**To: Design. Subject: kick-off, toy robot hand grabber**

Our toy buyers want a hand-powered robot hand on an arm. A child squeezes a handle, and four jointed fingers close towards a thumb and pick things up. It is for children of three and over, indoors and in the garden, often with damp hands. We plan 200,000 a year.

**In use**
- No batteries. The hand opens by itself when the child lets go.
- It picks up balls and blocks of up to 45 mm weighing 40 g.
- At least 440 mm from the back of the grip to the fingertips. Mass at most 180 g.
- Grip span, from the palm to where the fingers pull, at most 70 mm. No finger of the child travels more than 20 mm.
- Closing the empty hand takes at most 20 N.
- It survives a full squeeze of 100 N, also when a single finger of the toy is blocked.
- Toy safety: no piece comes off under a pull of 70 N.
- Damp hands must not make it rust.

**In the shop**
- It hangs on a peg hook of wire up to 5 mm thick, within an outline of 560 x 120 mm.
- Customers can try the hand while it hangs there.
- Each side shows a print face of at least 140 x 50 mm, hanging hole included, which can't be slipped off.

**Who makes it**

We mould, decorate and assemble toys ourselves. Our regular suppliers cover die casting, sheet metal, turned parts, wire and springs, extrusion, rubber, textiles, electronics, fasteners, print and packaging.

The designer's answer:

## What the squeeze has to do

Two loads size the toy. A full squeeze puts 100 N on the trigger, and in the worst case one blocked finger takes nearly all of it. The toy test pulls any piece with 70 N. In normal play the limits are a child's travel (20 mm) and force (20 N).

## Decisions

**1. A straight pull in a D-shaped handle.** The palm lies on a rear bar, and three fingers draw a sliding trigger towards it. The alternative is a lever pivoted at one end. On a 63 mm wide trigger the far finger sits about 52 mm from the pivot, the near one 10 mm and the rod 41 mm. If the far finger moves the permitted 20 mm, the rod just misses the 16 mm of decision 3, and the near finger moves only 4 mm and hardly helps. A slide gives every finger the same 16 mm.

The span from scallop to rear bar is 70 mm at most. This leaves a child's finger 14 mm behind the trigger at the pinch, and 12 mm at the slots' end. A span of 60 mm would leave 4 mm and 2 mm, which can crush a finger. The rod pulls 9.6 mm off the trigger's middle, so the trigger has runners 37 mm long inside the handle's legs. At a friction of 0.4 a slide jams when the offset passes 37/(2 x 0.4) = 46 mm. Even a finger that pulls alone at the far end is only 30 mm from the rod.

**2. Fingers in one moulding, on a steel pin at the root.** Separate segments would mean twelve mouldings and eight more pins. Instead each finger is one hollow PP moulding with two hinge webs, 8.5 mm wide, 1.5 mm long, 0.38 mm thick in the middle and 0.29 mm at the edges. Bent to 58°, the skin strains by 0.38 x 1.01/(2 x 1.5) = 13%, which PP bears.

A third web at the root loses. A sideways push on the middle fingertip has a lever of 76 mm there, against 45.5 mm at the next joint. The roots therefore turn on one common 2.5 mm steel pin, 61 mm long.

**3. Flat straps that pull and push.** A cord can only pull, so each finger would need its own return spring. A PA6 strap, 6 x 0.6 mm, runs in each hollow finger. It closes the finger when drawn in and helps to straighten it when let out. It lies 4.2 mm from the webs when straight and further off when bent, about 5.6 mm on average. The middle finger meets the thumb at 43 + 58 + 58 = 159°, or 2.78 rad, which takes about 15.5 mm of strap. With 0.5 mm of play the stroke is 16 mm.

**4. A fixed thumb.** A moving thumb would need a fifth strap and more force, and force is already short. The hollow ABS thumb is bent so that its tip stands opposite the middle finger. It sits in an oval recess with two screws from inside the palm.

**5. One yoke for four straps.** An ABS crossbar carries a peg for each strap and hooks on to the rod. If only the little finger is blocked, its strap pulls 27 mm to the side of the rod. The yoke's 31 mm long tail then bears on its guides with 97 x 27/31 = 84 N. Those guides are ribs of the back shell, with gussets.

**6. A wire rod in an extruded tube.** A 1.8 mm nylon cord (2.5 GPa) would stretch by 100 x 351/(2,500 x 2.54) = 5.5 mm, a third of the stroke. Steel wire of that size stretches by 0.07 mm. Its hooks see about 1,050 MPa, so it is spring wire.

Half shells running from handle to knuckles would be 434 mm long, with a seam to be screwed down the arm. A PVC tube, 23 x 11.5 mm with a 1.2 mm wall and 263 mm long, needs neither. Screw posts of the shells pass through it, two at the handle and one at the wrist. If one 4.6 mm post took the whole 100 N on one wall, the bearing stress would be 100/(4.6 x 1.2) = 18 MPa.

**7. A return spring beside the rod.** It is stainless, 6 mm across, of 0.5 mm wire with 20 active coils, and has a rate of 0.164 N/mm. Fitted at 38 mm from a free 55 mm, it pushes with 2.8 N. At the pinch it is 22 mm long and pushes with 5.4 N. A spring of 0.6 mm wire with the same width, coils and push at rest would take 8.6 N there.

**8. Two closing stops.** The thumb stops the middle finger at 16 mm. The trigger's slots end at 18 mm, which limits how far a hard squeeze can stretch the straps.

**9. The print face is a sleeve on the arm.** A folded card, 200 mm long, sits in the 202.5 mm between handle and wrist. Both are too deep for the folded sleeve, and even squeezed open it is too small round to pass the palm or the handle. Trigger and fingers stay free to try.

By estimate the toy balances 257 mm from the back of the handle. The card's slot therefore sits 8 mm ahead of the card's middle, at 147 + 108 = 255 mm. In the middle it would be 10 mm behind the balance and 46 mm above it. The hand would then hang 12° low, and the toy would take up about 165 mm of height.

## Length and width

Handle 147, bare arm 202.5, hand 84.5 and middle finger 76 make 510 mm. The handle is 98 mm wide. The card reaches past it on one side, which makes 108 mm.

## How each family is made at 200,000 a year

- **Handle and hand shells, ABS:** moulded in pairs that part flat. This asks for 2 mm walls, draft, cored posts and openings that lie on the parting.
- **Trigger, ABS:** moulded, cored from its rear edge.
- **Thumb, ABS:** split along its bend, with a tapered side core from the foot.
- **Yoke (ABS) and straps (PA6):** flat mouldings.
- **Fingers, PP:** moulded, and their webs flexed once while warm.
- **Tube, PVC:** extruded, sawn, and drilled in a jig.
- **Rod and knuckle pin:** spring wire, cut, zinc plated and baked. The rod is also bent.
- **Return spring:** coiled from stainless wire.
- **Card:** die cut, folded round a former and glued.
- **Bought:** eleven thread-forming screws 2.3 x 8 and four 2 x 6.

## Assembly, with the fingers in plain view

1. Swing the trigger on to the rod's lower hook. Slide tube and card over the rod.
2. Screw the thumb to the palm shell.
3. Push a strap into each finger and drive the tip screw through its eye. Thread the fingers on the pin.
4. Lay the spring in the back shell. Set the yoke's tail over it, draw the yoke back and drop it behind its stop.
5. Lay in the fingers, with the pin in its slot and the eyes on their pegs.
6. Lay in the arm, with the upper hook in the yoke. Close with the palm shell and three screws.
7. Close the handle shells round tube and trigger with six screws.

## Check against the brief

| Target | Verdict |
|---|---|
| No batteries | Met |
| Opens by itself | To be tested; 2.8 N of spring force is left at rest |
| 45 mm, 40 g objects | To be tested; estimate 50 mm and 50 g |
| 440 mm reach | Met, 510 mm |
| 180 g | Met, 151 g |
| 70 mm grip span | Met, 70 mm |
| 20 mm finger travel | Met, 16 mm, and 18 mm at the slots' end |
| 20 N to close | **Missed**, about 24 N by estimate: 5 N spring, the rest bending and friction. Straps of self-lubricating PA6 must save the other 4 N, which a trial has to show |
| 100 N squeeze | **Missed for one blocked finger.** If it is blocked straight, the spring takes only 3 N and 97 N remains: 97/3.6 = 27 MPa in the strap, but 97/2.85 = 34 MPa in the webs, PP's yield. Shared evenly by two fingers, the webs see half. A preloaded spring between two lengths of rod must let the trigger reach its slots' end at 60 N: 60/2.85 = 21 MPa. Its size and its room in the tube have to be worked out |
| 70 N pull | To be tested; 25 MPa in a finger's webs when pulled lengthwise, about 250 N on a thumb screw. A pull across a fingertip stays open, see below |
| No rust | To be tested; steel is plated or stainless |
| 560 x 120 mm outline | To be tested; 510 x 108 mm if it hangs level, with the card's slot placed by an estimated balance |
| Peg hook, 5 mm wire | Met, the slot has a 6 mm round notch |
| Free to try in the shop | Met |
| 140 x 50 mm print, captive | Size met, the flat of each leaf is 55 mm wide and at least 155 mm long. Captive not shown: the glued edge still needs a flat lap |

Weak spots I accept:
- The short thumb won't hold a tennis ball.
- Thick sections in thumb and fingertips may sink a little.

Not yet in the model that follows:
- The overload spring: no release without it.
- Side support for the fingertips: one twists aside from about 5 to 10 N across it, by estimate, and nothing shows yet that it stays on at 70 N. Cheeks beside the webs have to be worked out before release.
- A flat lap for the card's glue: the leaves meet in a narrow wedge, and the sleeve is captive only while that seam holds.
- Self-lubricating straps: no release until the trial reaches 20 N and the spring of 0.5 mm wire still opens the hand.

design.py (build123d, millimetres) builds the pieces and their assembly, and ends with product, the parts list, where each made piece names the folder of its shop programs. Its other words: bodies: what moves as one, the first standing still; joints: a tree, each at 0 in the pose drawn; holds_by: the pair that keeps a setting, or hand, or load; stops: copies that meet at the end of a range; loops: pins that close a linkage; couples: gears, screws, belts and cables; springs: their two ends; order: each copy with the way it comes from, and how far; show: about six seconds of the product at work; stands: false if it is held, hung or bolted down; flexes: a piece that bends as the hinge; slings: cloth or cord fast to two bodies; limbs: a latch, tab or flap that bends as part of its piece; yearly: how many are made in a year; spec: the ratings, loads, sizes and flows of such a product; turn: leaves its place by turning.

FILE: design.py
"""Toy robot hand grabber: a sliding trigger draws a rod and a yoke, whose four straps curl the fingers onto a fixed thumb."""
from functools import cache
from math import radians, tan

from build123d import *

# Pieces are drawn lying flat: x across, y toward the fingertips, z toward the palm side.

# Shells
WALL, RIB, DRAFT, PLAY = 2, 1.2, 1.5, 0.2
HALF = 8  # depth of a shell at handle, wrist and knuckles
LIP_W, LIP_H = 0.9, 1.2
RELIEF = 0.6  # depth of the ornament

# Thread-forming screws 2.3 x 8 and their bosses
SCREW_D, SCREW_L, PILOT_D, CLEAR_D, WELL_D = 2.3, 8, 1.8, 2.6, 4.8
POST_D, BOSS_D, BOSS_FACE, SCREW_SEAT = 4.6, 8, -3, -4.6

# Shaft and rod
SHAFT_W, SHAFT_H, SHAFT_R = 23, 11.5, 4.4
SHAFT_FROM, SHAFT_TO, SHAFT_WALL, END_PLAY = 107, 370, 1.2, 0.4
FLUTE_X, FLUTE_R, FLUTE_DEPTH = 5.5, 1.6, 0.8
ROD_D, ROD_X = 1.8, 3.8
ROD_BEND, HOOK_L = 3.6, 8
SHAFT_SQUEEZE = 0.1  # the shells close so much on the tube
STROKE, SLOT_TRAVEL = 16, 18  # until the fingers pinch the thumb, and until the trigger's slots end

# Handle; outlines are rows of x, y and corner radius
NECK_W, NECK_TOP, HANDLE_EDGE = 32, 147, 2.4
LEG_W, WINDOW_LEFT, WINDOW_RIGHT = 10.5, -38.5, 27
HANDLE = [(-NECK_W / 2, NECK_TOP, 3), (-NECK_W / 2, 114, 1), (-32, 111.5, 38), (WINDOW_LEFT - LEG_W, 98, 16),
          (WINDOW_LEFT - LEG_W, 28.5, 3), (-56, 22, 14), (-56, 7.5, 13), (-45.5, -1.5, 13), (-30, 3.2, 10), (-9, 0, 45),
          (19.5, 10.8, 4), (33, 6, 10), (42, 11.5, 9), (42, 22, 10), (WINDOW_RIGHT + LEG_W, 29, 8), (WINDOW_RIGHT + LEG_W, 96, 14),
          (27, 107.5, 30), (NECK_W / 2, 111.5, 1), (NECK_W / 2, NECK_TOP, 3)]
WINDOW = [(WINDOW_LEFT, 90.5, 9), (-30, 99, 16), (16, 99, 26), (WINDOW_RIGHT, 89.5, 7), (WINDOW_RIGHT, 25, 7),
          (-8, 28, 45), (WINDOW_LEFT, 20.5, 11)]
NECK_RING, NECK_GROOVES, GROOVE_H = (0, 117), (125, 133, 141), 3.2
SHOULDER_SCREWS, SMALL_LOBE, LARGE_LOBE = [(-41.5, 95), (31, 93.5)], (32, 19.5), (-40.5, 17)
SHOULDER_TIES, TIE_L, TIE_W = (-31, 27), 10, 6.5  # slants and size of the ribs that tie the shoulder bosses to both walls
NECK_SCREWS = [NECK_RING, (0, sum(NECK_GROOVES[1:]) / 2)]  # through the shaft
HANDLE_SCREWS = [*NECK_SCREWS, *SHOULDER_SCREWS, SMALL_LOBE, LARGE_LOBE]
RINGS = [NECK_RING, *SHOULDER_SCREWS, SMALL_LOBE, (-7.8, NECK_GROOVES[2]), (7.8, NECK_GROOVES[2])]
RING_R, LOBE_RING_R = 3, 7.8
SHOULDER_MARKS = [((-33, 102.5), 22), ((24, 101), -25)]
GRIP_X, GRIP_PITCH, GRIP_TOPS = -28.5, 3.1, [11.5, 17, 20, 21.5, 22.5, 23, *[24] * 7, *[23.5] * 4]
PANEL_X, PANEL_Y, PANEL_L, PANEL_STUD_PITCH = 30.5, 60.5, 38, 15.5

# Trigger
TRIGGER_Y, TRIGGER_H, TRIGGER_R = 57.5, 12, 3  # leaves a finger 12 mm behind the trigger when its slots end
TRIGGER = [(-36.8, 0, TRIGGER_R), (25.8, 0, TRIGGER_R), (25.5, 21.5, 1.7), (22.2, 21.5, 1.7), (19.5, 13, 7), (11.5, 13, 7), (4.5, 19, 6),
           (-6.5, 12.2, 9), (-17, 18, 5), (-22.5, 11.5, 6.5), (-30.3, 11.5, 6), (-33.2, 21, 1.7), (-36.5, 21, 1.7)]
TRIGGER_WALL, TAB_L, TAB_T, RUNNER, RUNNER_W = 2.2, 20, 3.4, (-7, 30), 5.9
HOOK_SEAT, HOOK_HOLE_L, HOOK_SWING = 11.5, 6.9, 58
HEEL_X, HEEL_Y = ROD_X + ROD_BEND, HOOK_SEAT - ROD_D / 2 + ROD_BEND  # centre of the lower hook's bend

# Hand, from its knuckle line
KNUCKLE_Y, PALM_W, PALM_L, PALM_EDGE = 434, 63, 51, 5
LEDGE = 4  # the back shell reaches so far under the fingers, and stops them when straight
PALM = [(PALM_W / 2, 0, 0), (PALM_W / 2, -32, 45), (15, -PALM_L, 6)]
PALM_FACE = [(1, HALF), (-18, HALF + 0.3), (-41, 11.5), (-PALM_L - 1, 11.5)]
BACK_FACE = [(LEDGE + 1, HALF), (-18, 9.5), (-41, 10.5), (-PALM_L - 1, 10.5)]
WRIST_W, WRIST_END, WRIST_EDGE = 28, -84.5, 4
WRIST_BANDS, STUD_ROWS, STUD_PITCH = [(-62.5, 3.5), (-75.5, 2), (-82, 4.5)], (-66.5, -71.8), 4.5
KNUCKLE_SCREWS, WRIST_SCREW = [(-15.5, -7), (15.5, -7)], (0, -75)
HAND_SCREWS = [*KNUCKLE_SCREWS, WRIST_SCREW]
PALM_OUTLINE = PALM + [(-x, y, r) for x, y, r in reversed(PALM)]
WRIST_OUTLINE = [(x * WRIST_W / 2, y, 0) for x, y in ((-1, WRIST_END), (1, WRIST_END), (1, 10 - PALM_L), (-1, 10 - PALM_L))]

# Cross holes of the shaft, on the posts and bosses at neck and wrist
SHAFT_HOLES = [*(y - SHAFT_FROM for _, y in NECK_SCREWS), KNUCKLE_Y + WRIST_SCREW[1] - SHAFT_FROM]
SHAFT_POST_HOLE, SHAFT_BOSS_HOLE = 5.1, 8.5

# Thumb, from the floor of its seat; oval sections are half width and half length
THUMB = Pos(18.5, -24, 14.5) * Rot(-24, -12, 10)
MOUND_BASE, MOUND_FOOT, MOUND_TOP = Pos(18, -27, 3) * Rot(0, 0, -4), (15.5, 23.5), (10.7, 13.8)
SEAT_FLOOR, SEAT_MOUTH, SEAT_DEPTH = (7.9, 10.1), (8.9, 11.1), 1.6
THUMB_JOINT, THUMB_JOINT_R, THUMB_TIP_L, THUMB_TIP_R = Pos(3.2, 0, 19.5) * Rot(0, -19, 0), 7.8, 15, 6.4
THUMB_CORE = [(0, 0, 6.8, 8.4), (1.6, 17.5, 4.9, 5.4), (0, 33, 3.2, 4), (-1.1, 37.5, 2, 2.2)]  # x, height and oval
THUMB_CREASES = (3, 8)  # from the joint
THUMB_SCREWS = [Pos(-1.5, 6.2), Pos(-3.5, -5)]

# Fingers, from the knuckle line: each is one hollow moulding of three segments, linked by two webs, and turns on the knuckle pin
FINGER_W, FINGER_H, FINGER_R, FINGER_PITCH, FINGER_DRAFT = 11.5, 11, 2.4, 15.5, 0.5  # at the root
FINGERS = {"Little": (25.5, 43, 53.5, 62), "Ring": (29, 50, 62, 72.5),
           "Middle": (30.5, 54, 65.5, 76), "Index": (27.5, 47.5, 58.5, 69)}  # the two webs, the screw and the end
FINGER_X = {name: (k - 1.5) * FINGER_PITCH for k, name in enumerate(FINGERS)}
KNUCKLE_RANGE, WEB_RANGE = 51, 58  # until the first segment meets the palm, and the notches shut
KNUCKLE_CURL = 43  # at which the middle fingertip meets the thumb, with its notches shut
WEB_W, WEB_L = 8.5, 1.5
PIVOT_Z, WEB_T, WEB_R = -3, 0.38, 0.4
PIN_D, PIN_L, PIN_CHAMFER, EAR_R, PIN_SEAT = 2.5, 61, 0.3, 2.5, 4.4
SADDLE_R, SADDLE_L, SADDLE_RISE = 8, 2.6, 0.9  # where a strap slides into a segment
ROOM_W, ROOM_H, TIP_END = 6.5, 3.5, 2  # the hollow, at the screw
TIP_SCREW_D, TIP_RECESS_D = 2, 4.8
TIP_SCREW_L, TIP_PILOT_D, TIP_SEAT, TIP_BOSS_W = 6, 1.4, 3, 4

# Straps, yoke and spring, from the knuckle line
STRAP_W = 6
STRAP_T, STRAP_Z, EYE_D, EYE_T, PEG_D, PEG_Y = 0.6, 1.5, 7.4, 1.5, 4, -9.5
YOKE_Y, YOKE_REAR, YOKE_T, YOKE_HOOK = -10, -24, 2.4, -15
TAIL_END, TAIL_BACK, RAIL_T, GUIDE_T, GUSSET_PITCH = -41, -5.7, 2.5, 1.6, 8
ROOF_W, ROOF_FRONT, LEAD_IN = 7, -28, 1  # the tail's raised roof over the spring, and the chamfers at its end
SPRING_D, SPRING_WIRE, SPRING_COILS, SPRING_FREE = 6, 0.5, 20, 55
SPRING_X, SPRING_Z, SPRING_ROOM = -4.6, -2.8, 6.6
SPRING_ROOF = SPRING_Z + SPRING_ROOM / 2
SPRING_Y = SHAFT_TO + WALL
SPRING_L = KNUCKLE_Y + YOKE_REAR - SPRING_Y
ROD_Y = TRIGGER_Y + HOOK_SEAT - ROD_D / 2
ROD_L = KNUCKLE_Y + YOKE_HOOK - ROD_Y

# Display card
CARD_Y, CARD_L, CARD_T, CARD_EDGE, CARD_SLANT = NECK_TOP, 200, 0.5, 52, 18
CARD_CORNER, CARD_SPINE, CARD_R, CARD_TAPER = 15, -4.7, 7.5, 7.3  # folded to a teardrop that hugs the shaft
HANGER_X, HANGER_Y, HANGER_L, HANGER_W = 40, 108, 24, 5  # over the toy's balance

UPRIGHT, HANGING = (Align.CENTER, Align.CENTER, Align.MIN), (Align.CENTER, Align.CENTER, Align.MAX)


def outline(corners, inset=0):
    """A face through rows of x, y and corner radius, drawn in by inset."""
    with BuildSketch() as sketch:
        with BuildLine():
            FilletPolyline(*[c[:2] for c in corners], radius=[c[2] for c in corners], close=True)
        make_face()
        if sketch.face().normal_at().Z < 0:
            add(-sketch.face(), mode=Mode.REPLACE)
        if inset:
            offset(amount=-inset, kind=Kind.INTERSECTION)
    return sketch.sketch


def along(y, x=0):
    """A cross-section's plane, facing the fingertips."""
    return Plane((x, y, 0), x_dir=(1, 0, 0), z_dir=(0, 1, 0))


def block(x, y, z):
    """A box between three pairs of limits."""
    return Solid.make_box(x[1] - x[0], y[1] - y[0], z[1] - z[0], Plane((x[0], y[0], z[0])))


def rib(x, y, z):
    """A drafted rib between two pairs of limits, from its crest z[0] to its root z[1]."""
    with BuildPart() as part:
        with BuildSketch(Plane.XY.offset(z[0])), Locations((sum(x) / 2, sum(y) / 2)):
            Rectangle(x[1] - x[0], y[1] - y[0])
        extrude(amount=z[1] - z[0], taper=-0.6)
    return part.part


def socket(start, end):
    """The room of the shaft in a pair of shells, whose end wall and cradle clamp it."""
    with BuildPart() as part:
        with BuildSketch(along(start - END_PLAY)):
            RectangleRounded(SHAFT_W, SHAFT_H - SHAFT_SQUEEZE, SHAFT_R)
        extrude(amount=end - start + 2 * END_PLAY)
        with BuildSketch(Pos(0, (start + end) / 2)):
            Rectangle(2 * SHAFT_W, end - start + 2 * END_PLAY)
        extrude(amount=SHAFT_H, both=True, taper=0.6, mode=Mode.INTERSECT)
    return part.part


def girdle(width, edge, y, length, ends, middle):
    """A length of neck or wrist, drawn in by one amount at its ends and by another between them."""
    half, slope = length / 2, abs(ends - middle)
    with BuildPart() as part:
        for step, inset in ((-half, ends), (slope - half, middle), (half - slope, middle), (half, ends)):
            x, z = width / 2 - inset, HALF - inset
            top = x - z * tan(radians(DRAFT))
            with BuildSketch(Plane.XZ.offset(-y - step)):
                add(outline([(-x, 0, 0), (x, 0, 0), (top, z, edge - inset), (-top, z, edge - inset)]))
        loft(ruled=True)
    return part.part


def pilot():
    """The tapered hole in which a screw cuts its thread."""
    return Solid.make_cone(PILOT_D / 2 + 0.04, PILOT_D / 2 - 0.04, SCREW_L - 0.5)


def post():
    """Screw post of a front shell."""
    with BuildPart() as part:
        with BuildSketch(Plane.XY.offset(BOSS_FACE)):
            Circle(POST_D / 2)
        extrude(amount=HALF - WALL / 2 - BOSS_FACE, taper=-0.6)
        with Locations((0, 0, BOSS_FACE)):
            add(pilot(), mode=Mode.SUBTRACT)
    return part.part


def boss():
    """Screw boss of a back shell."""
    with BuildPart() as part:
        with BuildSketch(Plane.XY.offset(BOSS_FACE)):
            Circle(BOSS_D / 2)
        extrude(amount=-HALF + RELIEF + PLAY - BOSS_FACE, taper=-1)
    return part.part


def well():
    """Counterbore and clearance hole of a boss."""
    with BuildPart() as part:
        with BuildSketch(Plane.XY.offset(SCREW_SEAT)):
            Circle(WELL_D / 2)
        extrude(amount=-HALF, taper=-1)
        with BuildSketch(Plane.XY.offset(SCREW_SEAT)):
            Circle(CLEAR_D / 2)
        extrude(amount=BOSS_FACE - SCREW_SEAT)
    return part.part


# Handle

def handle_plan(inset):
    return outline(HANDLE, inset) - outline(WINDOW, -inset)


def handle_rim(outer, inner, short=0):
    """Lip or rebate along the rim, which ends under the neck's grooves."""
    with BuildSketch() as rim:
        add(handle_plan(outer))
        add(handle_plan(inner), mode=Mode.SUBTRACT)
        with Locations((0, NECK_GROOVES[0] - GROOVE_H - short)):
            Rectangle(2 * NECK_W, NECK_W, align=(Align.CENTER, Align.MIN), mode=Mode.SUBTRACT)
    return rim.sketch


@cache
def handle_form(inset):
    with BuildPart() as form:
        extrude(handle_plan(inset), HALF - inset)
        draft(form.faces().filter_by(lambda f: abs(f.normal_at().Z) < 0.1), Plane.XY, DRAFT)
        fillet(form.faces().sort_by(Axis.Z)[-1].edges(), max(HANDLE_EDGE - inset, 0.6))
    return form.part


def handle_openings():
    """Shaft socket, a rod passage wide enough to leave the guiding to the trigger, and the trigger's slots."""
    tab, rod = TAB_T / 2 + PLAY, ROD_D / 2 + 4 * PLAY
    return [socket(SHAFT_FROM, NECK_TOP + 1),
            block((ROD_X - rod, ROD_X + rod), (95, SHAFT_FROM + 1), (-rod, rod)),
            block((WINDOW_LEFT - 2 * WALL, WINDOW_RIGHT + 2 * WALL), (TRIGGER_Y - SLOT_TRAVEL, TRIGGER_Y + TAB_L), (-tab, tab))]


@cache
def handle_shell():
    """What both halves of the handle share."""
    with BuildPart() as shell:
        add(handle_form(0))
        for y in NECK_GROOVES:
            with BuildPart(mode=Mode.SUBTRACT):
                add(block((-NECK_W, NECK_W), (y - GROOVE_H / 2, y + GROOVE_H / 2), (0, 2 * HALF)))
                add(girdle(NECK_W, HANDLE_EDGE, y, GROOVE_H, -PLAY, RELIEF), mode=Mode.SUBTRACT)
        with BuildSketch(Plane.XY.offset(HALF)):  # grooves between the ribs of the rear bar and on the shoulders, and the panel
            for k, top in enumerate(GRIP_TOPS):
                with Locations((GRIP_X + k * GRIP_PITCH, top)):
                    Rectangle(2, 25, align=(Align.CENTER, Align.MAX))
            for place, slant in SHOULDER_MARKS:
                with Locations(Location(place, slant)), GridLocations(2.4, 0, 3, 1):
                    Rectangle(1.7, 18)
            with Locations((PANEL_X, PANEL_Y)):
                Rectangle(LEG_W, PANEL_L, align=(Align.MIN, Align.CENTER))
        extrude(amount=-RELIEF, taper=45, mode=Mode.SUBTRACT)
        with Locations((PANEL_X + 2.7, PANEL_Y, HALF - 1.3)), GridLocations(0, PANEL_STUD_PITCH, 1, 3):
            Sphere(1.4)
        add(handle_form(WALL), mode=Mode.SUBTRACT)
        cradle = SHAFT_W / 2 + RIB + PLAY
        add(rib((-cradle, cradle), (SHAFT_FROM - END_PLAY - RIB, SHAFT_FROM + WALL), (0, HALF - WALL / 2)))
    return shell.part


def ring_groove(radius):
    with BuildPart() as groove:
        with BuildSketch(Plane.XZ), Locations((radius, 0)):
            Trapezoid(2.4, 2 * RELIEF, 52, rotation=180)
        revolve(axis=Axis.Z)
    return groove.part


def make_handle_front():
    with BuildPart() as front:
        add(handle_shell())
        extrude(handle_rim(WALL - LIP_W, WALL, PLAY), -LIP_H)
        add(handle_openings(), mode=Mode.SUBTRACT)
        with Locations([(x, y, HALF) for x, y in RINGS]):
            Cylinder(RING_R, WALL / 2, align=HANGING)
            add(ring_groove(RING_R), mode=Mode.SUBTRACT)
            Cone(0.6, 2.2, 2 * RELIEF, mode=Mode.SUBTRACT)
        with Locations((*LARGE_LOBE, HALF)):
            add(ring_groove(LOBE_RING_R), mode=Mode.SUBTRACT)
        with Locations(HANDLE_SCREWS):
            add(post())
    return front.part


def make_handle_back():
    with BuildPart() as back:
        add(handle_shell().mirror(Plane.XY))
        extrude(handle_rim(WALL / 2, WALL + PLAY), -LIP_H - PLAY, mode=Mode.SUBTRACT)
        add(handle_openings(), mode=Mode.SUBTRACT)
        with Locations([Location(place, slant) for place, slant in zip(SHOULDER_SCREWS, SHOULDER_TIES)]):
            add(rib((-TIE_L / 2, TIE_L / 2), (-TIE_W / 2, TIE_W / 2), (BOSS_FACE, -HALF + WALL - PLAY)))
        with Locations(HANDLE_SCREWS):
            add(boss())
            add(well(), mode=Mode.SUBTRACT)
    return back.part


def trigger_room():
    """The trigger's hollow, with a round-nosed seat for the rod's hook and the hole that the hook swings in by."""
    left, right = TRIGGER[0][0], TRIGGER[1][0]
    toe, nose = ROD_X + HOOK_L + 2 * PLAY, ROD_BEND - (ROD_D + PLAY) / 2
    with BuildPart() as room:
        for flare, depth, taper in ((0, TAB_L - 3, 1), (0.5, 1, 35)):  # the flare takes the edge off the rim
            with BuildSketch(along(0, (left + right) / 2)):
                RectangleRounded(right - left - 2 * TRIGGER_WALL, TRIGGER_H - 2 * (TRIGGER_WALL - flare), 1 + flare)
            extrude(amount=depth, taper=taper)
        for shift in (-1.2, 1.2):
            extrude(Pos(shift, -TRIGGER_WALL) * outline(TRIGGER), TRIGGER_H, both=True, mode=Mode.INTERSECT)
        add(block((ROD_X, toe), (HOOK_SEAT, TAB_L), (-2.1, 2.1)), mode=Mode.SUBTRACT)
        with BuildSketch():
            with Locations((HEEL_X, 1)):
                Rectangle(HOOK_HOLE_L, TAB_L, align=(Align.MAX, Align.MIN))
                Rectangle(toe - HEEL_X, HOOK_SEAT - 1, align=Align.MIN)
            with Locations((HEEL_X, HOOK_SEAT + nose)):
                Circle(nose, mode=Mode.SUBTRACT)
        extrude(amount=ROD_D / 2 + PLAY, both=True)
    return room.part


def make_trigger():
    with BuildPart() as trigger:
        extrude(outline(TRIGGER), TRIGGER_H / 2, both=True)
        draft(trigger.faces().filter_by(Axis.Z), along(TRIGGER_R), 1)
        fillet([e for e in trigger.edges() if abs(e.center().Z) > 1], 1.5)
        for window, way in ((WINDOW_LEFT, -1), (WINDOW_RIGHT, 1)):  # tabs and long runners in the handle's legs
            outer = window + way * (LEG_W - WALL - PLAY)
            for width, ends in ((LEG_W + TRIGGER_R, (0, TAB_L)), (RUNNER_W, RUNNER)):
                for end in ends:
                    with BuildSketch(along(TRIGGER_R, outer - way * width / 2)):
                        Rectangle(width, TAB_T)
                    extrude(amount=end - TRIGGER_R, taper=0.6)
        add(trigger_room(), mode=Mode.SUBTRACT)
    return trigger.part


# Arm

def shaft_section():
    with BuildSketch() as section:
        RectangleRounded(SHAFT_W, SHAFT_H, SHAFT_R)
        with GridLocations(2 * FLUTE_X, SHAFT_H + 2 * (FLUTE_R - FLUTE_DEPTH), 2, 2):
            Circle(FLUTE_R, mode=Mode.SUBTRACT)
        offset(amount=-SHAFT_WALL, kind=Kind.INTERSECTION, mode=Mode.SUBTRACT)
    return section.sketch


def make_shaft():
    with BuildPart() as shaft:
        extrude(Plane.XZ * shaft_section(), SHAFT_FROM - SHAFT_TO)
        with Locations([(0, y) for y in SHAFT_HOLES]):
            Cylinder(SHAFT_POST_HOLE / 2, 2 * SHAFT_H, mode=Mode.SUBTRACT)
            Cylinder(SHAFT_BOSS_HOLE / 2, SHAFT_H, align=HANGING, mode=Mode.SUBTRACT)
    return shaft.part


def make_rod():
    with BuildPart() as rod:
        with BuildLine():
            FilletPolyline((HOOK_L, 0), (0, 0), (0, ROD_L), (-HOOK_L, ROD_L), radius=ROD_BEND)
        with BuildSketch(Plane.YZ.offset(HOOK_L)):
            Circle(ROD_D / 2)
        sweep()
    return rod.part


def make_spring():
    with BuildPart() as spring:
        with BuildSketch():
            Circle(SPRING_D / 2)
            Circle(SPRING_D / 2 - SPRING_WIRE, mode=Mode.SUBTRACT)
        extrude(amount=SPRING_L)
    return spring.part


def card_plan(x=lambda v: v):
    """One leaf with its slot for a shop's peg hook; x lays its widths out flat."""
    with BuildSketch() as leaf:
        add(outline([(x(-SHAFT_W), 0, 0), (x(CARD_CORNER), 0, 8), (x(CARD_EDGE), CARD_SLANT, 5),
                     (x(CARD_EDGE), CARD_L - CARD_SLANT, 5), (x(CARD_CORNER), CARD_L, 8), (x(-SHAFT_W), CARD_L, 0)]))
        with Locations((x(HANGER_X), HANGER_Y)):
            RectangleRounded(HANGER_W, HANGER_L, 2, mode=Mode.SUBTRACT)
            with Locations((HANGER_W / 2, 0)):
                Circle(3, mode=Mode.SUBTRACT)
    return leaf.sketch

def make_card():
    with BuildPart() as card:
        with BuildSketch(Plane.XZ):
            with BuildLine():
                spine = CenterArc((CARD_SPINE, 0), CARD_R, 90 - CARD_TAPER, 180 + 2 * CARD_TAPER)
                for end, way in ((0, -1), (1, 1)):
                    PolarLine(spine @ end, CARD_EDGE - (spine @ end).X, way * CARD_TAPER, length_mode=LengthMode.HORIZONTAL)
            trace(line_width=CARD_T)
        extrude(amount=-CARD_L)
        extrude(card_plan(), SHAFT_H, both=True, mode=Mode.INTERSECT)
    return card.part


# Hand

def hand_plan(inset):
    return outline(PALM_OUTLINE, inset) + outline(WRIST_OUTLINE, inset)

def hand_rim(outer, inner, short=0):
    """Lip or rebate along the rim, which ends behind the knuckles."""
    with BuildSketch() as rim:
        add(hand_plan(outer))
        add(hand_plan(inner), mode=Mode.SUBTRACT)
        with Locations((0, -PIN_SEAT - 1 - short)):
            Rectangle(2 * PALM_W, PALM_W, align=(Align.CENTER, Align.MIN), mode=Mode.SUBTRACT)
    return rim.sketch


def wrist_form(inset):
    with BuildPart() as wrist:
        extrude(outline(WRIST_OUTLINE, inset), HALF - inset, taper=DRAFT)
        fillet(wrist.edges().filter_by(Axis.Y).group_by(Axis.Z)[-1], WRIST_EDGE - inset)
    return wrist.part


def mound_form(inset):
    with BuildPart() as mound:
        with BuildSketch(MOUND_BASE):
            Ellipse(*(r - inset for r in MOUND_FOOT))
        with BuildSketch(THUMB * Pos(0, 0, SEAT_DEPTH if inset <= 0 else -inset)):
            Ellipse(*(r - 0.8 * inset for r in MOUND_TOP))
        loft()
        if not inset:
            fillet(mound.edges().sort_by(Axis.Z)[-1], 1.4)
    return mound.part


@cache
def hand_form(inset, palm):
    """The outside of a hand shell, drawn in by inset."""
    face = [(y, z - inset) for y, z in (PALM_FACE if palm else BACK_FACE)]
    front = 0 if palm or inset else LEDGE
    with BuildPart() as form:
        extrude(outline([(x, y or front, r) for x, y, r in PALM_OUTLINE], inset), 3 * HALF)
        sides = draft(form.faces().filter_by(lambda f: abs(f.normal_at().Z) < 0.1), Plane.XY, DRAFT)
        with BuildSketch(Plane.YZ):
            with BuildLine():
                Spline(*face, tangents=[(-1, 0), (-1, 0)])
                Polyline(face[-1], (face[-1][0], -1), (face[0][0], -1), face[0])
            make_face()
        extrude(amount=PALM_W, both=True, mode=Mode.INTERSECT)
        fillet([e for e in form.edges() if e.bounding_box().min.Z > 1 and e.center().Y < -5], PALM_EDGE - inset)
        if not inset:
            fillet([e for e in form.edges() if e.center().Z > 1 and e.center().Y > -1], 1.2)
        add(wrist_form(inset))
        if palm:
            add(mound_form(inset) & sides)
    return form.part


def hand_openings(palm):
    """Shaft socket and rod passage, the four notches for the fingers, and the knuckle pin's slot."""
    end, w, pin = SHAFT_TO - KNUCKLE_Y, FINGER_W / 2 + PLAY, (PIN_D + PLAY) / 2
    rooms = [socket(WRIST_END - 1, end), block((ROD_X - ROD_D / 2 - PLAY, ROD_X + ROD_D / 2 + PLAY), (end - 1, end + 2 * WALL), (-LIP_H, LIP_H))]
    if palm:
        return rooms + [rib((x - half, x + half), (-WALL - 1, PIN_D), (crest, -2 * LIP_H))
                        for x in FINGER_X.values() for half, crest in ((w, HALF / 2), (ROOM_W / 2, HALF - WALL - PLAY))]
    return rooms + [rib((-(PIN_L + PLAY) / 2, (PIN_L + PLAY) / 2), (-pin, pin), (PIVOT_Z - pin, 1)),
                    *[rib((x - w, x + w), (-PIN_SEAT - PLAY, LEDGE + 1), (-(FINGER_H + PLAY) / 2, 1)) for x in FINGER_X.values()]]


def hand_ribs(palm):
    """Width, length and crest of each rib in a hand shell."""
    end, guide, thin = SHAFT_TO - KNUCKLE_Y, SPRING_ROOM / 2 + RAIL_T + PLAY, lambda x: (x - RIB / 2, x + RIB / 2)
    wall, pocket = ((-WRIST_W, WRIST_W), (end - WALL, end + WALL), 0), (end + 1, TAIL_END - SLOT_TRAVEL - 2 * PLAY)
    if palm:
        return [wall, (thin(SPRING_X), pocket, SPRING_ROOF),  # cradle the shaft, and cover the spring's seat
                *[(thin(k * FINGER_PITCH), (-PIN_SEAT - 1, 0), 0) for k in (-1, 0, 1)],  # stiffen the knuckle pin's keepers
                *[(thin(x), (TAIL_END - HALF, y), STRAP_Z + PLAY)  # keep yoke and hook down
                  for x, y in ((0, YOKE_Y), (FINGER_X["Ring"] - STRAP_W / 4, PEG_Y - SLOT_TRAVEL - 1))]]
    crest = YOKE_T + PLAY
    ribs = [wall, ((-PALM_W, PALM_W), (-PIN_SEAT, 0), 0),  # seats of shaft, spring and knuckle pin
            (thin(SPRING_X), (end + 1, YOKE_Y), PLAY - TAIL_BACK),  # the spring's floor
            ((0, GUIDE_T), (YOKE_Y + 0.5, 1 - PIN_SEAT), PLAY)]  # holds the yoke against the spring until the rod is hooked in
    for way in (-1, 1):  # the yoke's guides, their gussets and the spring's pocket
        beside = lambda a, b: sorted((SPRING_X + way * a, SPRING_X + way * b))
        ribs += [(beside(guide, guide + GUIDE_T), (end + 1, YOKE_Y + 1), crest), (beside(SPRING_ROOM / 2, SPRING_ROOM / 2 + RIB), pocket, crest),
                 *[(beside(guide + 1, guide + HALF), thin(YOKE_Y - 3 - k * GUSSET_PITCH), crest) for k in range(6)]]
    return ribs


def strap_guides():
    """Two ribs keep each strap on its peg; it slides over their round noses as its finger rises."""
    with BuildPart() as guides:
        for x in [x + way * STRAP_W / 4 for x in FINGER_X.values() for way in (-1, 1)]:
            add(rib((x - RIB / 2, x + RIB / 2), (PEG_Y - SLOT_TRAVEL + 1, 1 - PIN_SEAT), (STRAP_Z + PLAY, 3 * HALF)))
        with BuildSketch(Plane.YZ), Locations((YOKE_Y + 1.5, STRAP_Z + PLAY + SADDLE_R)):
            Circle(SADDLE_R)
            Rectangle(PALM_L, PALM_L, align=(Align.MAX, Align.MIN))
            Rectangle(PALM_L, SADDLE_R, align=Align.MAX)
        extrude(amount=PALM_W, both=True, mode=Mode.INTERSECT)
    return guides.part


def hand_shell(palm):
    """What both halves of the hand share."""
    with BuildPart() as shell:
        add(hand_form(0, palm))
        add([girdle(WRIST_W, WRIST_EDGE, y, length, 0.1, -0.4) for y, length in WRIST_BANDS])
        with Locations([(0, y, HALF - 0.5) for y in STUD_ROWS]), GridLocations(STUD_PITCH, 0, 5, 1):
            Sphere(1.1)
        add(hand_form(WALL, palm), mode=Mode.SUBTRACT)
        with BuildPart():
            add([rib(x, y, (crest, 3 * HALF)) for x, y, crest in hand_ribs(palm)])
            if palm:
                add(strap_guides())
            add(hand_form(WALL / 2, palm), mode=Mode.INTERSECT)
    return shell.part


def thumb_foot():
    """The oval cone that keys the thumb in its seat."""
    with BuildPart() as foot:
        for height, oval in ((0, SEAT_FLOOR), (SEAT_DEPTH, SEAT_MOUTH)):
            with BuildSketch(Plane.XY.offset(height)):
                Ellipse(*oval)
        loft()
    return foot.part


def thumb_slots():
    """The thumb screws' way through the slanted seat."""
    with BuildPart() as slots:
        for screw in THUMB_SCREWS:
            with BuildSketch(Pos((THUMB * screw * Pos(0, 0, -WALL / 2)).position)):
                SlotOverall(CLEAR_D + 1.1, CLEAR_D, rotation=115)
        extrude(amount=3, both=True)
    return slots.part


def make_palm_shell():
    with BuildPart() as shell:
        add(hand_shell(True))
        extrude(hand_rim(WALL - LIP_W, WALL, PLAY), -LIP_H)
        add(block((-PIN_L / 2, PIN_L / 2), (-PIN_D / 2, PIN_D / 2), (PIVOT_Z + (PIN_D + PLAY) / 2, 0)))  # keepers of the knuckle pin
        add([*hand_openings(True), THUMB * thumb_foot(), thumb_slots()], mode=Mode.SUBTRACT)
        with Locations(HAND_SCREWS):
            add(post())
    return shell.part


def make_back_shell():
    with BuildPart() as shell:
        add(hand_shell(False).mirror(Plane.XY))
        extrude(hand_rim(WALL / 2, WALL + PLAY), -LIP_H - PLAY, mode=Mode.SUBTRACT)
        add(hand_openings(False), mode=Mode.SUBTRACT)
        with Locations(HAND_SCREWS):
            add(boss())
            add(well(), mode=Mode.SUBTRACT)
    return shell.part


def thumb_tip(grow):
    with BuildPart() as tip:
        with BuildSketch(Plane.XZ):
            Circle(THUMB_JOINT_R + grow)
            with Locations((0, THUMB_TIP_L)):
                Circle(THUMB_TIP_R + grow)
            make_hull()
            split(bisect_by=Plane.YZ)
        revolve(axis=Axis.Z)
    return tip.part


def thumb_room():
    """The thumb's hollow and pilot holes."""
    with BuildPart() as room:
        for x, height, *oval in THUMB_CORE:
            with BuildSketch(Pos(x, 0, height)):
                Ellipse(*oval)
        loft(ruled=True)
        with Locations(THUMB_SCREWS):
            Cone(POST_D / 2, POST_D / 2 + 0.3, THUMB_CORE[-1][1] + 1, align=UPRIGHT, mode=Mode.SUBTRACT)
            add(pilot())
    return room.part


def make_thumb():
    with BuildPart() as thumb:
        with BuildSketch(Plane.XY.offset(SEAT_DEPTH)):
            Ellipse(*SEAT_MOUTH)
        with BuildSketch(Pos(THUMB_JOINT.position)):
            Circle(THUMB_JOINT_R - 0.2)
        loft()
        add([thumb_foot(), THUMB_JOINT * thumb_tip(0)])
        with BuildPart():  # nail
            with BuildSketch(THUMB_JOINT * Plane.YZ.location), Locations((0, THUMB_TIP_L - 2)):
                RectangleRounded(8, 11, 2.5)
            extrude(amount=2 * THUMB_JOINT_R)
            add(THUMB_JOINT * thumb_tip(0.3), mode=Mode.INTERSECT)
        for height in THUMB_CREASES:
            with Locations(THUMB_JOINT * Pos(0, 0, height)):
                Torus(THUMB_JOINT_R + (THUMB_TIP_R - THUMB_JOINT_R) * height / THUMB_TIP_L + 0.5, 0.8, mode=Mode.SUBTRACT)
        add(thumb_room(), mode=Mode.SUBTRACT)
    return thumb.part


# Fingers

def ceiling(finger, y):
    """Height of the hollow's palm side, on which the strap slides."""
    return STRAP_Z + (FINGERS[finger][2] - y) * tan(radians(FINGER_DRAFT))


def finger_room(finger, start):
    """The tapered hollow that runs through all three segments, round a ramp that bears the strap's eye and its screw."""
    *_, screw, end = FINGERS[finger]
    grow, crest = ceiling(finger, start) - STRAP_Z, STRAP_Z - EYE_T - PLAY
    with BuildPart() as room:
        with BuildSketch(Pos(0, 0, STRAP_Z - ROOM_H / 2) * along(start).location):
            Rectangle(ROOM_W + 2 * grow, ROOM_H + 2 * grow)
        extrude(amount=end - TIP_END - start, taper=FINGER_DRAFT)
        with BuildSketch(Plane.YZ):
            Polygon((screw - STRAP_W, -ROOM_H + 1), (end, -ROOM_H + 1), (end, crest + PLAY / 2), (screw - STRAP_W / 2, crest), align=None)
        extrude(amount=TIP_BOSS_W / 2, both=True, mode=Mode.SUBTRACT)
    return room.part


def half_notch(finger, pivot, angle, foot):
    """Side view of the gap before a segment's end: from its foot up to the strap's saddle, and to a stop face that leans by angle."""
    way, roof = (1 if angle > 0 else -1), ceiling(finger, pivot)
    lip, mouth = ((pivot + (z - PIVOT_Z) * tan(radians(angle)), z) for z in (roof + SADDLE_RISE, FINGER_H))
    heel = (lip[0] + way * SADDLE_L, roof - PLAY / 2)
    with BuildSketch() as notch:
        with BuildLine():
            Polyline(lip, mouth, (pivot - way * WEB_R, FINGER_H), (pivot - way * WEB_R, foot[1]), foot, (lip[0], roof - 1.2), heel)
            RadiusArc(heel, lip, way * SADDLE_R)
        make_face()
    return notch.sketch


def tip_screw_hole(finger):
    """Recess of the fingertip screw, and its pilot hole in the walls on both sides of the strap."""
    with BuildPart() as hole, Locations((0, FINGERS[finger][2], TIP_SEAT)):
        Cone(TIP_SCREW_D, TIP_RECESS_D / 2, FINGER_H / 2 - TIP_SEAT, align=UPRIGHT)
        Cylinder(TIP_PILOT_D / 2, TIP_SCREW_L + 3 * PLAY, align=HANGING)
    return hole.part


def finger_gaps(finger):
    """Side view of the gaps at knuckle and webs, and of the hole for the pin."""
    with BuildSketch(Plane.YZ) as gaps:
        Rectangle(FINGER_H, 2 * FINGER_H, align=(Align.MAX, Align.CENTER))  # round the ears of the knuckle
        add(half_notch(finger, 0, KNUCKLE_RANGE, (WEB_L / 2, PIVOT_Z + EAR_R)))
        with Locations((0, PIVOT_Z)):
            Circle(EAR_R, mode=Mode.SUBTRACT)
            Circle((PIN_D + PLAY) / 2)
        for y in FINGERS[finger][:2]:
            for way in (-1, 1):
                add(half_notch(finger, y, way * WEB_RANGE / 2, (y + way * WEB_L / 2, PIVOT_Z + WEB_T / 2)))
            with Locations((y, PIVOT_Z - WEB_T / 2)):  # groove behind the web
                RectangleRounded(WEB_L + WEB_R, FINGER_H, WEB_R, align=(Align.CENTER, Align.MAX))
    return gaps.sketch


def make_finger(finger):
    *webs, _, end = FINGERS[finger]
    with BuildPart() as part:
        with BuildSketch(along(-PIN_SEAT)) as section:
            with BuildLine():
                x, z = FINGER_W / 2, FINGER_H / 2 - 0.2
                Polyline((x, z), (x, -z))
                SagittaArc((x, -z), (-x, -z), 0.2)
                Polyline((-x, -z), (-x, z))
                SagittaArc((-x, z), (x, z), 0.2)
            make_face()
            fillet(section.vertices(), FINGER_R)
        extrude(amount=end + PIN_SEAT, taper=FINGER_DRAFT)
        fillet(part.faces().sort_by(Axis.Y)[-1].edges(), FINGER_R - 0.8)
        for gap in finger_gaps(finger).faces():
            with BuildPart(mode=Mode.SUBTRACT) as cut:
                extrude(gap, FINGER_W / 2 + PLAY, dir=(1, 0, 0))
                draft(cut.faces().filter_by(Axis.X, reverse=True), Plane.YZ, -0.6)
                mirror(about=Plane.YZ)
        with BuildSketch(), Locations([(0, y) for y in webs]), GridLocations(WEB_W + FINGER_W, 0, 2, 1):  # round ends of the webs
            SlotOverall(FINGER_W, WEB_L + 2 * WEB_R)
        extrude(amount=-FINGER_H, mode=Mode.SUBTRACT)
        add([finger_room(finger, -2 * EAR_R), tip_screw_hole(finger)], mode=Mode.SUBTRACT)
    return part.part


def make_knuckle_pin():
    """Steel pin through all four fingers."""
    with BuildPart() as pin:
        Cylinder(PIN_D / 2, PIN_L, rotation=(0, 90, 0))
        chamfer(pin.edges().filter_by(GeomType.CIRCLE), PIN_CHAMFER)
    return pin.part


def hook_plan(width):
    """A band along the rod's upper hook."""
    with BuildSketch() as band:
        with BuildLine():
            FilletPolyline((ROD_X, YOKE_REAR), (ROD_X, YOKE_HOOK), (ROD_X - HOOK_L - 2 * PLAY, YOKE_HOOK), radius=ROD_BEND)
        trace(line_width=width)
    return band.sketch


def hook_groove():
    return extrude(Pos(0, 0, -(ROD_D + PLAY) / 2) * hook_plan(ROD_D + PLAY), HALF, dir=(0, 0, 1))


def spring_cup():
    """The spring's room in the yoke's tail: an arch, whose flared mouth gathers the coils."""
    half = SPRING_ROOM / 2
    foot = half + HALF * tan(radians(1))
    with BuildPart() as cup:
        with BuildSketch(Plane.XZ.offset(-TAIL_END - LEAD_IN)) as arch, Locations((SPRING_X, 0)):
            add(outline([(-foot, -HALF, 0), (foot, -HALF, 0), (half, SPRING_ROOF, SPRING_D / 2), (-half, SPRING_ROOF, SPRING_D / 2)]))
        extrude(amount=TAIL_END - YOKE_REAR)
        extrude(arch.sketch, LEAD_IN + PLAY, taper=-45)
        add(rib((-PALM_W, PALM_W), (TAIL_END - PLAY / 2, YOKE_REAR), (SPRING_ROOF + LEAD_IN + PLAY, -HALF)), mode=Mode.INTERSECT)
    return cup.part


def make_strap(finger):
    """A strap, with a thick eye for the yoke's peg and one for the fingertip screw."""
    length = FINGERS[finger][2] - PEG_Y
    with BuildPart() as strap:
        add(block((-STRAP_W / 2, STRAP_W / 2), (0, length), (STRAP_Z - STRAP_T, STRAP_Z)))
        for y, eye, pin in ((0, EYE_D, PEG_D), (length, STRAP_W, TIP_SCREW_D)):
            with Locations((0, y, STRAP_Z)):
                Cylinder(eye / 2, EYE_T, align=HANGING)
                Cylinder((pin + PLAY) / 2, EYE_T, align=HANGING, mode=Mode.SUBTRACT)
    return strap.part


def make_yoke():
    """Crossbar with a peg for each strap; its long tail guides it and cups the spring."""
    reach, cup = 1.5 * FINGER_PITCH + STRAP_W / 2, SPRING_ROOM / 2
    left, right = SPRING_X - cup - RAIL_T, SPRING_X + cup + RAIL_T
    pegs = Locations([(x, PEG_Y) for x in FINGER_X.values()])
    with BuildPart() as yoke:
        with BuildSketch():
            add(outline([(reach, YOKE_Y, 0), (-reach, YOKE_Y, 0), (-reach, YOKE_Y - 3.5, 3), (left + 1, YOKE_REAR - 2, 0),
                         (right - 1, YOKE_REAR, 0), (ROD_X + HOOK_L, YOKE_REAR, 3), (reach, YOKE_Y - 3.5, 3)]))
            with pegs:
                Circle(EYE_D / 2)
        extrude(amount=-YOKE_T)
        with pegs:
            Cylinder(PEG_D / 2, EYE_T, align=UPRIGHT)
        chamfer(yoke.edges().group_by(Axis.Z)[-1], 2 * PLAY)
        for width, front, height in ((right - left, YOKE_Y, TAIL_BACK), (right - left, YOKE_REAR + RAIL_T, STRAP_Z),
                                     (ROOF_W, ROOF_FRONT, SPRING_ROOF + RAIL_T)):
            with BuildSketch(), Locations((SPRING_X, TAIL_END)):
                Rectangle(width, front - TAIL_END, align=(Align.CENTER, Align.MIN))
            extrude(amount=height, taper=0.6)
        chamfer(yoke.edges().group_by(Axis.Z)[0].sort_by(Axis.Y)[0], LEAD_IN)  # the tail rides up on to the wrist's floor
        add([spring_cup(), rib((SPRING_X - cup, SPRING_X + cup), (YOKE_REAR + RAIL_T, YOKE_Y - RAIL_T), (-YOKE_T, -HALF))], mode=Mode.SUBTRACT)
        extrude(hook_plan(ROD_D + 2 * WALL), STRAP_Z, dir=(0, 0, 1))
        add(hook_groove(), mode=Mode.SUBTRACT)
    return yoke.part


def make_screw(d, length):
    """Pan-head thread-forming screw with a cross recess."""
    with BuildPart() as screw:
        with BuildSketch(Plane.XZ):
            add(outline([(0, -length, 0), (0.1 * d, -length, 0), (d / 2, 0.8 * d - length, 0), (d / 2, 0, 0), (0.95 * d, 0, 0),
                         (0.95 * d, 0.83 * d, 0.45 * d), (0, 0.83 * d, 0)]))
        revolve(axis=Axis.Z)
        with BuildSketch(Plane.XY.offset(0.83 * d)):
            Rectangle(d, d / 4)
            Rectangle(d / 4, d)
        extrude(amount=-d / 2, mode=Mode.SUBTRACT)
    return screw.part


def at(x=0, y=0, z=0):
    return Rot(90, 0, 0) * Pos(x, y, z)


def point(x, y, z=0):
    return [x, -z, y]


if __name__ == "__main__":
    hand = at(0, KNUCKLE_Y)
    screw, tip_screw = make_screw(SCREW_D, SCREW_L), make_screw(TIP_SCREW_D, TIP_SCREW_L)
    from_back = Pos(0, 0, SCREW_SEAT) * Rot(180, 0, 0)
    assembly = Compound(children=[
        at() * make_handle_front(),  # Handle front-1
        at() * make_handle_back(),  # Handle back-1
        at(0, TRIGGER_Y) * make_trigger(),  # Trigger-1
        at(0, SHAFT_FROM) * make_shaft(),  # Shaft-1
        at(0, CARD_Y) * make_card(),  # Card-1
        at(ROD_X, ROD_Y) * make_rod(),  # Rod-1
        at(SPRING_X, SPRING_Y, SPRING_Z) * Rot(-90, 0, 0) * make_spring(),  # Spring-1
        hand * make_palm_shell(),  # Palm shell-1
        hand * make_back_shell(),  # Back shell-1
        hand * THUMB * make_thumb(),  # Thumb-1
        hand * make_yoke(),  # Yoke-1
        hand * Pos(0, 0, PIVOT_Z) * make_knuckle_pin(),  # Knuckle pin-1
        hand * Pos(FINGER_X["Little"], PEG_Y) * make_strap("Little"),  # Little strap-1
        hand * Pos(FINGER_X["Ring"], PEG_Y) * make_strap("Ring"),  # Ring strap-1
        hand * Pos(FINGER_X["Middle"], PEG_Y) * make_strap("Middle"),  # Middle strap-1
        hand * Pos(FINGER_X["Index"], PEG_Y) * make_strap("Index"),  # Index strap-1
        hand * Pos(FINGER_X["Little"], 0) * make_finger("Little"),  # Little finger-1
        hand * Pos(FINGER_X["Ring"], 0) * make_finger("Ring"),  # Ring finger-1
        hand * Pos(FINGER_X["Middle"], 0) * make_finger("Middle"),  # Middle finger-1
        hand * Pos(FINGER_X["Index"], 0) * make_finger("Index"),  # Index finger-1
        *[hand * Pos(x, FINGERS[finger][2], TIP_SEAT) * tip_screw for finger, x in FINGER_X.items()],  # Tip screw
        *[hand * THUMB * place * Pos(0, 0, -WALL) * Rot(180, 0, 0) * screw for place in THUMB_SCREWS],  # Screw
        *[hand * Pos(x, y) * from_back * screw for x, y in HAND_SCREWS],  # Screw
        *[at(x, y) * from_back * screw for x, y in HANDLE_SCREWS],  # Screw
    ])

ORANGE, RED, MAGENTA = "#ee7205 plastic", "#fb2a1c plastic", "#d4055c plastic"
FRONT, BACK, UP, DOWN = [0, -1, 0], [0, 1, 0], [0, 0, 1], [0, 0, -1]
THUMB_SCREW_WAY = point(*-Plane(THUMB).z_dir)


def made(name, material, finish, **more):
    return {name: {"folder": name.lower().replace(" ", "_"), "material": material, "finish": finish, **more}}


def pivot(finger, y):
    return point(FINGER_X[finger], KNUCKLE_Y + y, PIVOT_Z)


def segment(which, finger):
    return f"{which} segment of finger {list(FINGERS).index(finger) + 1}"


def limb(which, finger, ends, web, way, **more):
    """The segment of a finger that lies between ends, and bends at a web."""
    return {"name": segment(which, finger), "of": f"{finger} finger-1", "at": pivot(finger, web), "axis": [way, 0, 0], "range": [0, WEB_RANGE],
            "box": [[-FINGER_W, ends[0], -FINGER_H], [FINGER_W, ends[1], FINGER_H]], **more}


product = {
    "name": "Toy robot hand grabber",
    "yearly": 200000,
    "stands": False,

    "pieces": {
        **made("Handle front", "ABS", RED), **made("Handle back", "ABS", RED), **made("Trigger", "ABS", "#4f9405 plastic"),
        **made("Shaft", "PVC", "black plastic"), **made("Card", "card", "#5c1216 card"),
        **made("Rod", "spring steel", "zinc steel"), **made("Spring", "stainless steel 304", "stainless steel"),
        **made("Palm shell", "ABS", ORANGE), **made("Back shell", "ABS", ORANGE), **made("Thumb", "ABS", ORANGE),
        **made("Knuckle pin", "spring steel", "zinc steel"), **made("Yoke", "ABS", ORANGE),
        **{k: v for finger in FINGERS for k, v in made(f"{finger} finger", "PP", MAGENTA).items()},
        **{k: v for finger in FINGERS for k, v in made(f"{finger} strap", "PA6", ORANGE, flexible=True).items()},
        "Screw": {"bought": f"TAPPING {SCREW_D}x{SCREW_L}"},
        "Tip screw": {"bought": f"TAPPING {TIP_SCREW_D}x{TIP_SCREW_L}"},
    },

    # Ribs of the palm shell keep rod and straps in the yoke; the spring keeps the lower hook on its seat in the trigger
    "bodies": {
        "frame": ["Handle front-1"],
        "card": ["Card-1"],
        "slider": ["Trigger-1", "Rod-1", "Yoke-1", *[f"{f} strap-1" for f in FINGERS]],
        "pin": ["Knuckle pin-1"],
        **{f: [f"{f} finger-1", f"Tip screw-{n}"] for n, f in enumerate(FINGERS, 1)},
    },
    "joints": [
        {"name": "squeeze", "type": "slide", "on": "frame", "moves": "slider", "at": point(ROD_X, ROD_Y), "axis": DOWN, "range": [0, STROKE]},
        # The card is a loose sleeve, glued along its free edges, that drops to and fro between neck and wrist
        {"name": "card", "type": "slide", "on": "frame", "moves": "card", "at": point(0, CARD_Y), "axis": UP,
         "range": [0, KNUCKLE_Y + WRIST_END - CARD_Y - CARD_L], "holds_by": "hand"},
        {"name": "knuckle", "type": "hinge", "on": "frame", "moves": "pin", "at": point(0, KNUCKLE_Y, PIVOT_Z), "axis": [1, 0, 0], "range": [0, KNUCKLE_RANGE]},
        *[{"name": segment("intermediate", f), "type": "hinge", "on": "pin", "moves": f, "at": pivot(f, webs[0]), "axis": [1, 0, 0], "range": [0, WEB_RANGE],
           "flexes": segment("first", f)} for f, webs in FINGERS.items()],
    ],
    # A finger's first segment and its tip both hang by their webs on its intermediate segment
    "limbs": [part for n, (f, (lower, upper, _, end)) in enumerate(FINGERS.items(), 1) for part in (
        limb("first", f, (-PIN_SEAT, lower), lower, -1), limb("fingertip", f, (upper, end + 1), upper, 1, **{"with": [f"Tip screw-{n}"]}))],
    "loops": [{"between": [segment("first", f), "pin"], "at": pivot(f, 0), "axis": [1, 0, 0]} for f in FINGERS],
    "stops": [{"joint": "squeeze", "at": 0, "between": ["Trigger-1", "Handle front-1"]},
              {"joint": "squeeze", "at": STROKE, "between": [segment("fingertip", "Middle"), "Thumb-1"]}],
    "couples": [{"follows": joint, "drive": "squeeze", "ratio": angle / STROKE, "cable": True} for joint, angle in (
        ("knuckle", KNUCKLE_CURL), *[(segment(which, f), WEB_RANGE) for f in FINGERS for which in ("intermediate", "fingertip")])],
    "slings": [[f"{f} strap-1", "slider", segment("fingertip", f)] for f in FINGERS],
    "springs": [{"copy": "Spring-1", "from": ["frame", point(SPRING_X, SPRING_Y, SPRING_Z)],
                 "to": ["slider", point(SPRING_X, SPRING_Y + SPRING_L, SPRING_Z)]}],
    "order": [
        {"group": "arm", "steps": [
            {"put": ["Rod-1"]},
            {"put": ["Trigger-1"], "turn": {"at": point(HEEL_X, TRIGGER_Y + HEEL_Y), "axis": FRONT, "angle": HOOK_SWING},
             "from": [1, 0, 0], "travel": 30},
            {"put": ["Shaft-1"], "from": UP, "travel": 320},
            {"put": ["Card-1"], "from": UP, "travel": 280}]},
        {"group": "palm", "steps": [
            {"put": ["Palm shell-1"]},
            {"put": ["Thumb-1"], "from": [-v for v in THUMB_SCREW_WAY], "travel": 20},
            {"put": ["Screw-1", "Screw-2"], "from": THUMB_SCREW_WAY, "travel": 30}]},
        *[{"group": f, "steps": [
            {"put": [f"{f} finger-1"]},
            {"put": [f"{f} strap-1"], "from": DOWN, "travel": 80},
            {"put": [f"Tip screw-{n}"], "from": FRONT, "travel": 10}]} for n, f in enumerate(FINGERS, 1)],
        {"group": "fingers", "steps": [
            {"put": ["Knuckle pin-1"]},
            *[{"put": [f"@{f}"], "from": [1, 0, 0], "travel": 65} for f in FINGERS]]},
        {"put": ["Back shell-1"]},
        {"put": ["Spring-1"], "from": FRONT, "travel": 15},  # it lies slack between the guides
        {"put": ["Yoke-1"], "from": FRONT, "travel": 15},  # its tail cups the spring and takes it back, and it drops behind its stop
        {"put": ["@fingers"], "from": FRONT, "travel": 15},  # the pin drops in its slot, and the eyes on their pegs, in plain view
        {"put": ["@arm"], "from": FRONT, "travel": 25},
        {"put": ["@palm"], "from": FRONT, "travel": 25},
        {"put": [f"Screw-{n}" for n in range(3, 6)], "from": BACK, "travel": 20},
        {"put": ["Handle front-1"], "from": FRONT, "travel": 25},
        {"put": ["Handle back-1"], "from": BACK, "travel": 25},
        {"put": [f"Screw-{n}" for n in range(6, 12)], "from": BACK, "travel": 20},
    ],
    "spec": {"size": [510, 108, None], "grams": 151,
             "work": [{"drive": "squeeze", "by": "hand", "out": segment("fingertip", "Middle"), "travel": WEB_RANGE}],
             "loads": [{"joint": "squeeze", "newtons": 100},  # a child's full squeeze
                       {"on": "Palm shell-1", "newtons": 70, "way": UP},  # the pull test for toys
                       {"on": "Middle finger-1", "newtons": 70, "way": UP},
                       {"on": "Thumb-1", "newtons": 70, "way": [-v for v in THUMB_SCREW_WAY]},
                       {"on": "Thumb-1", "newtons": 70, "way": UP}]},
    "show": [{"move": {"squeeze": STROKE}, "seconds": 1.8}, {"move": {"squeeze": 0}, "seconds": 1.2},
             {"move": {"squeeze": STROKE}, "seconds": 1.8}, {"move": {"squeeze": 0}, "seconds": 1.2}],
}
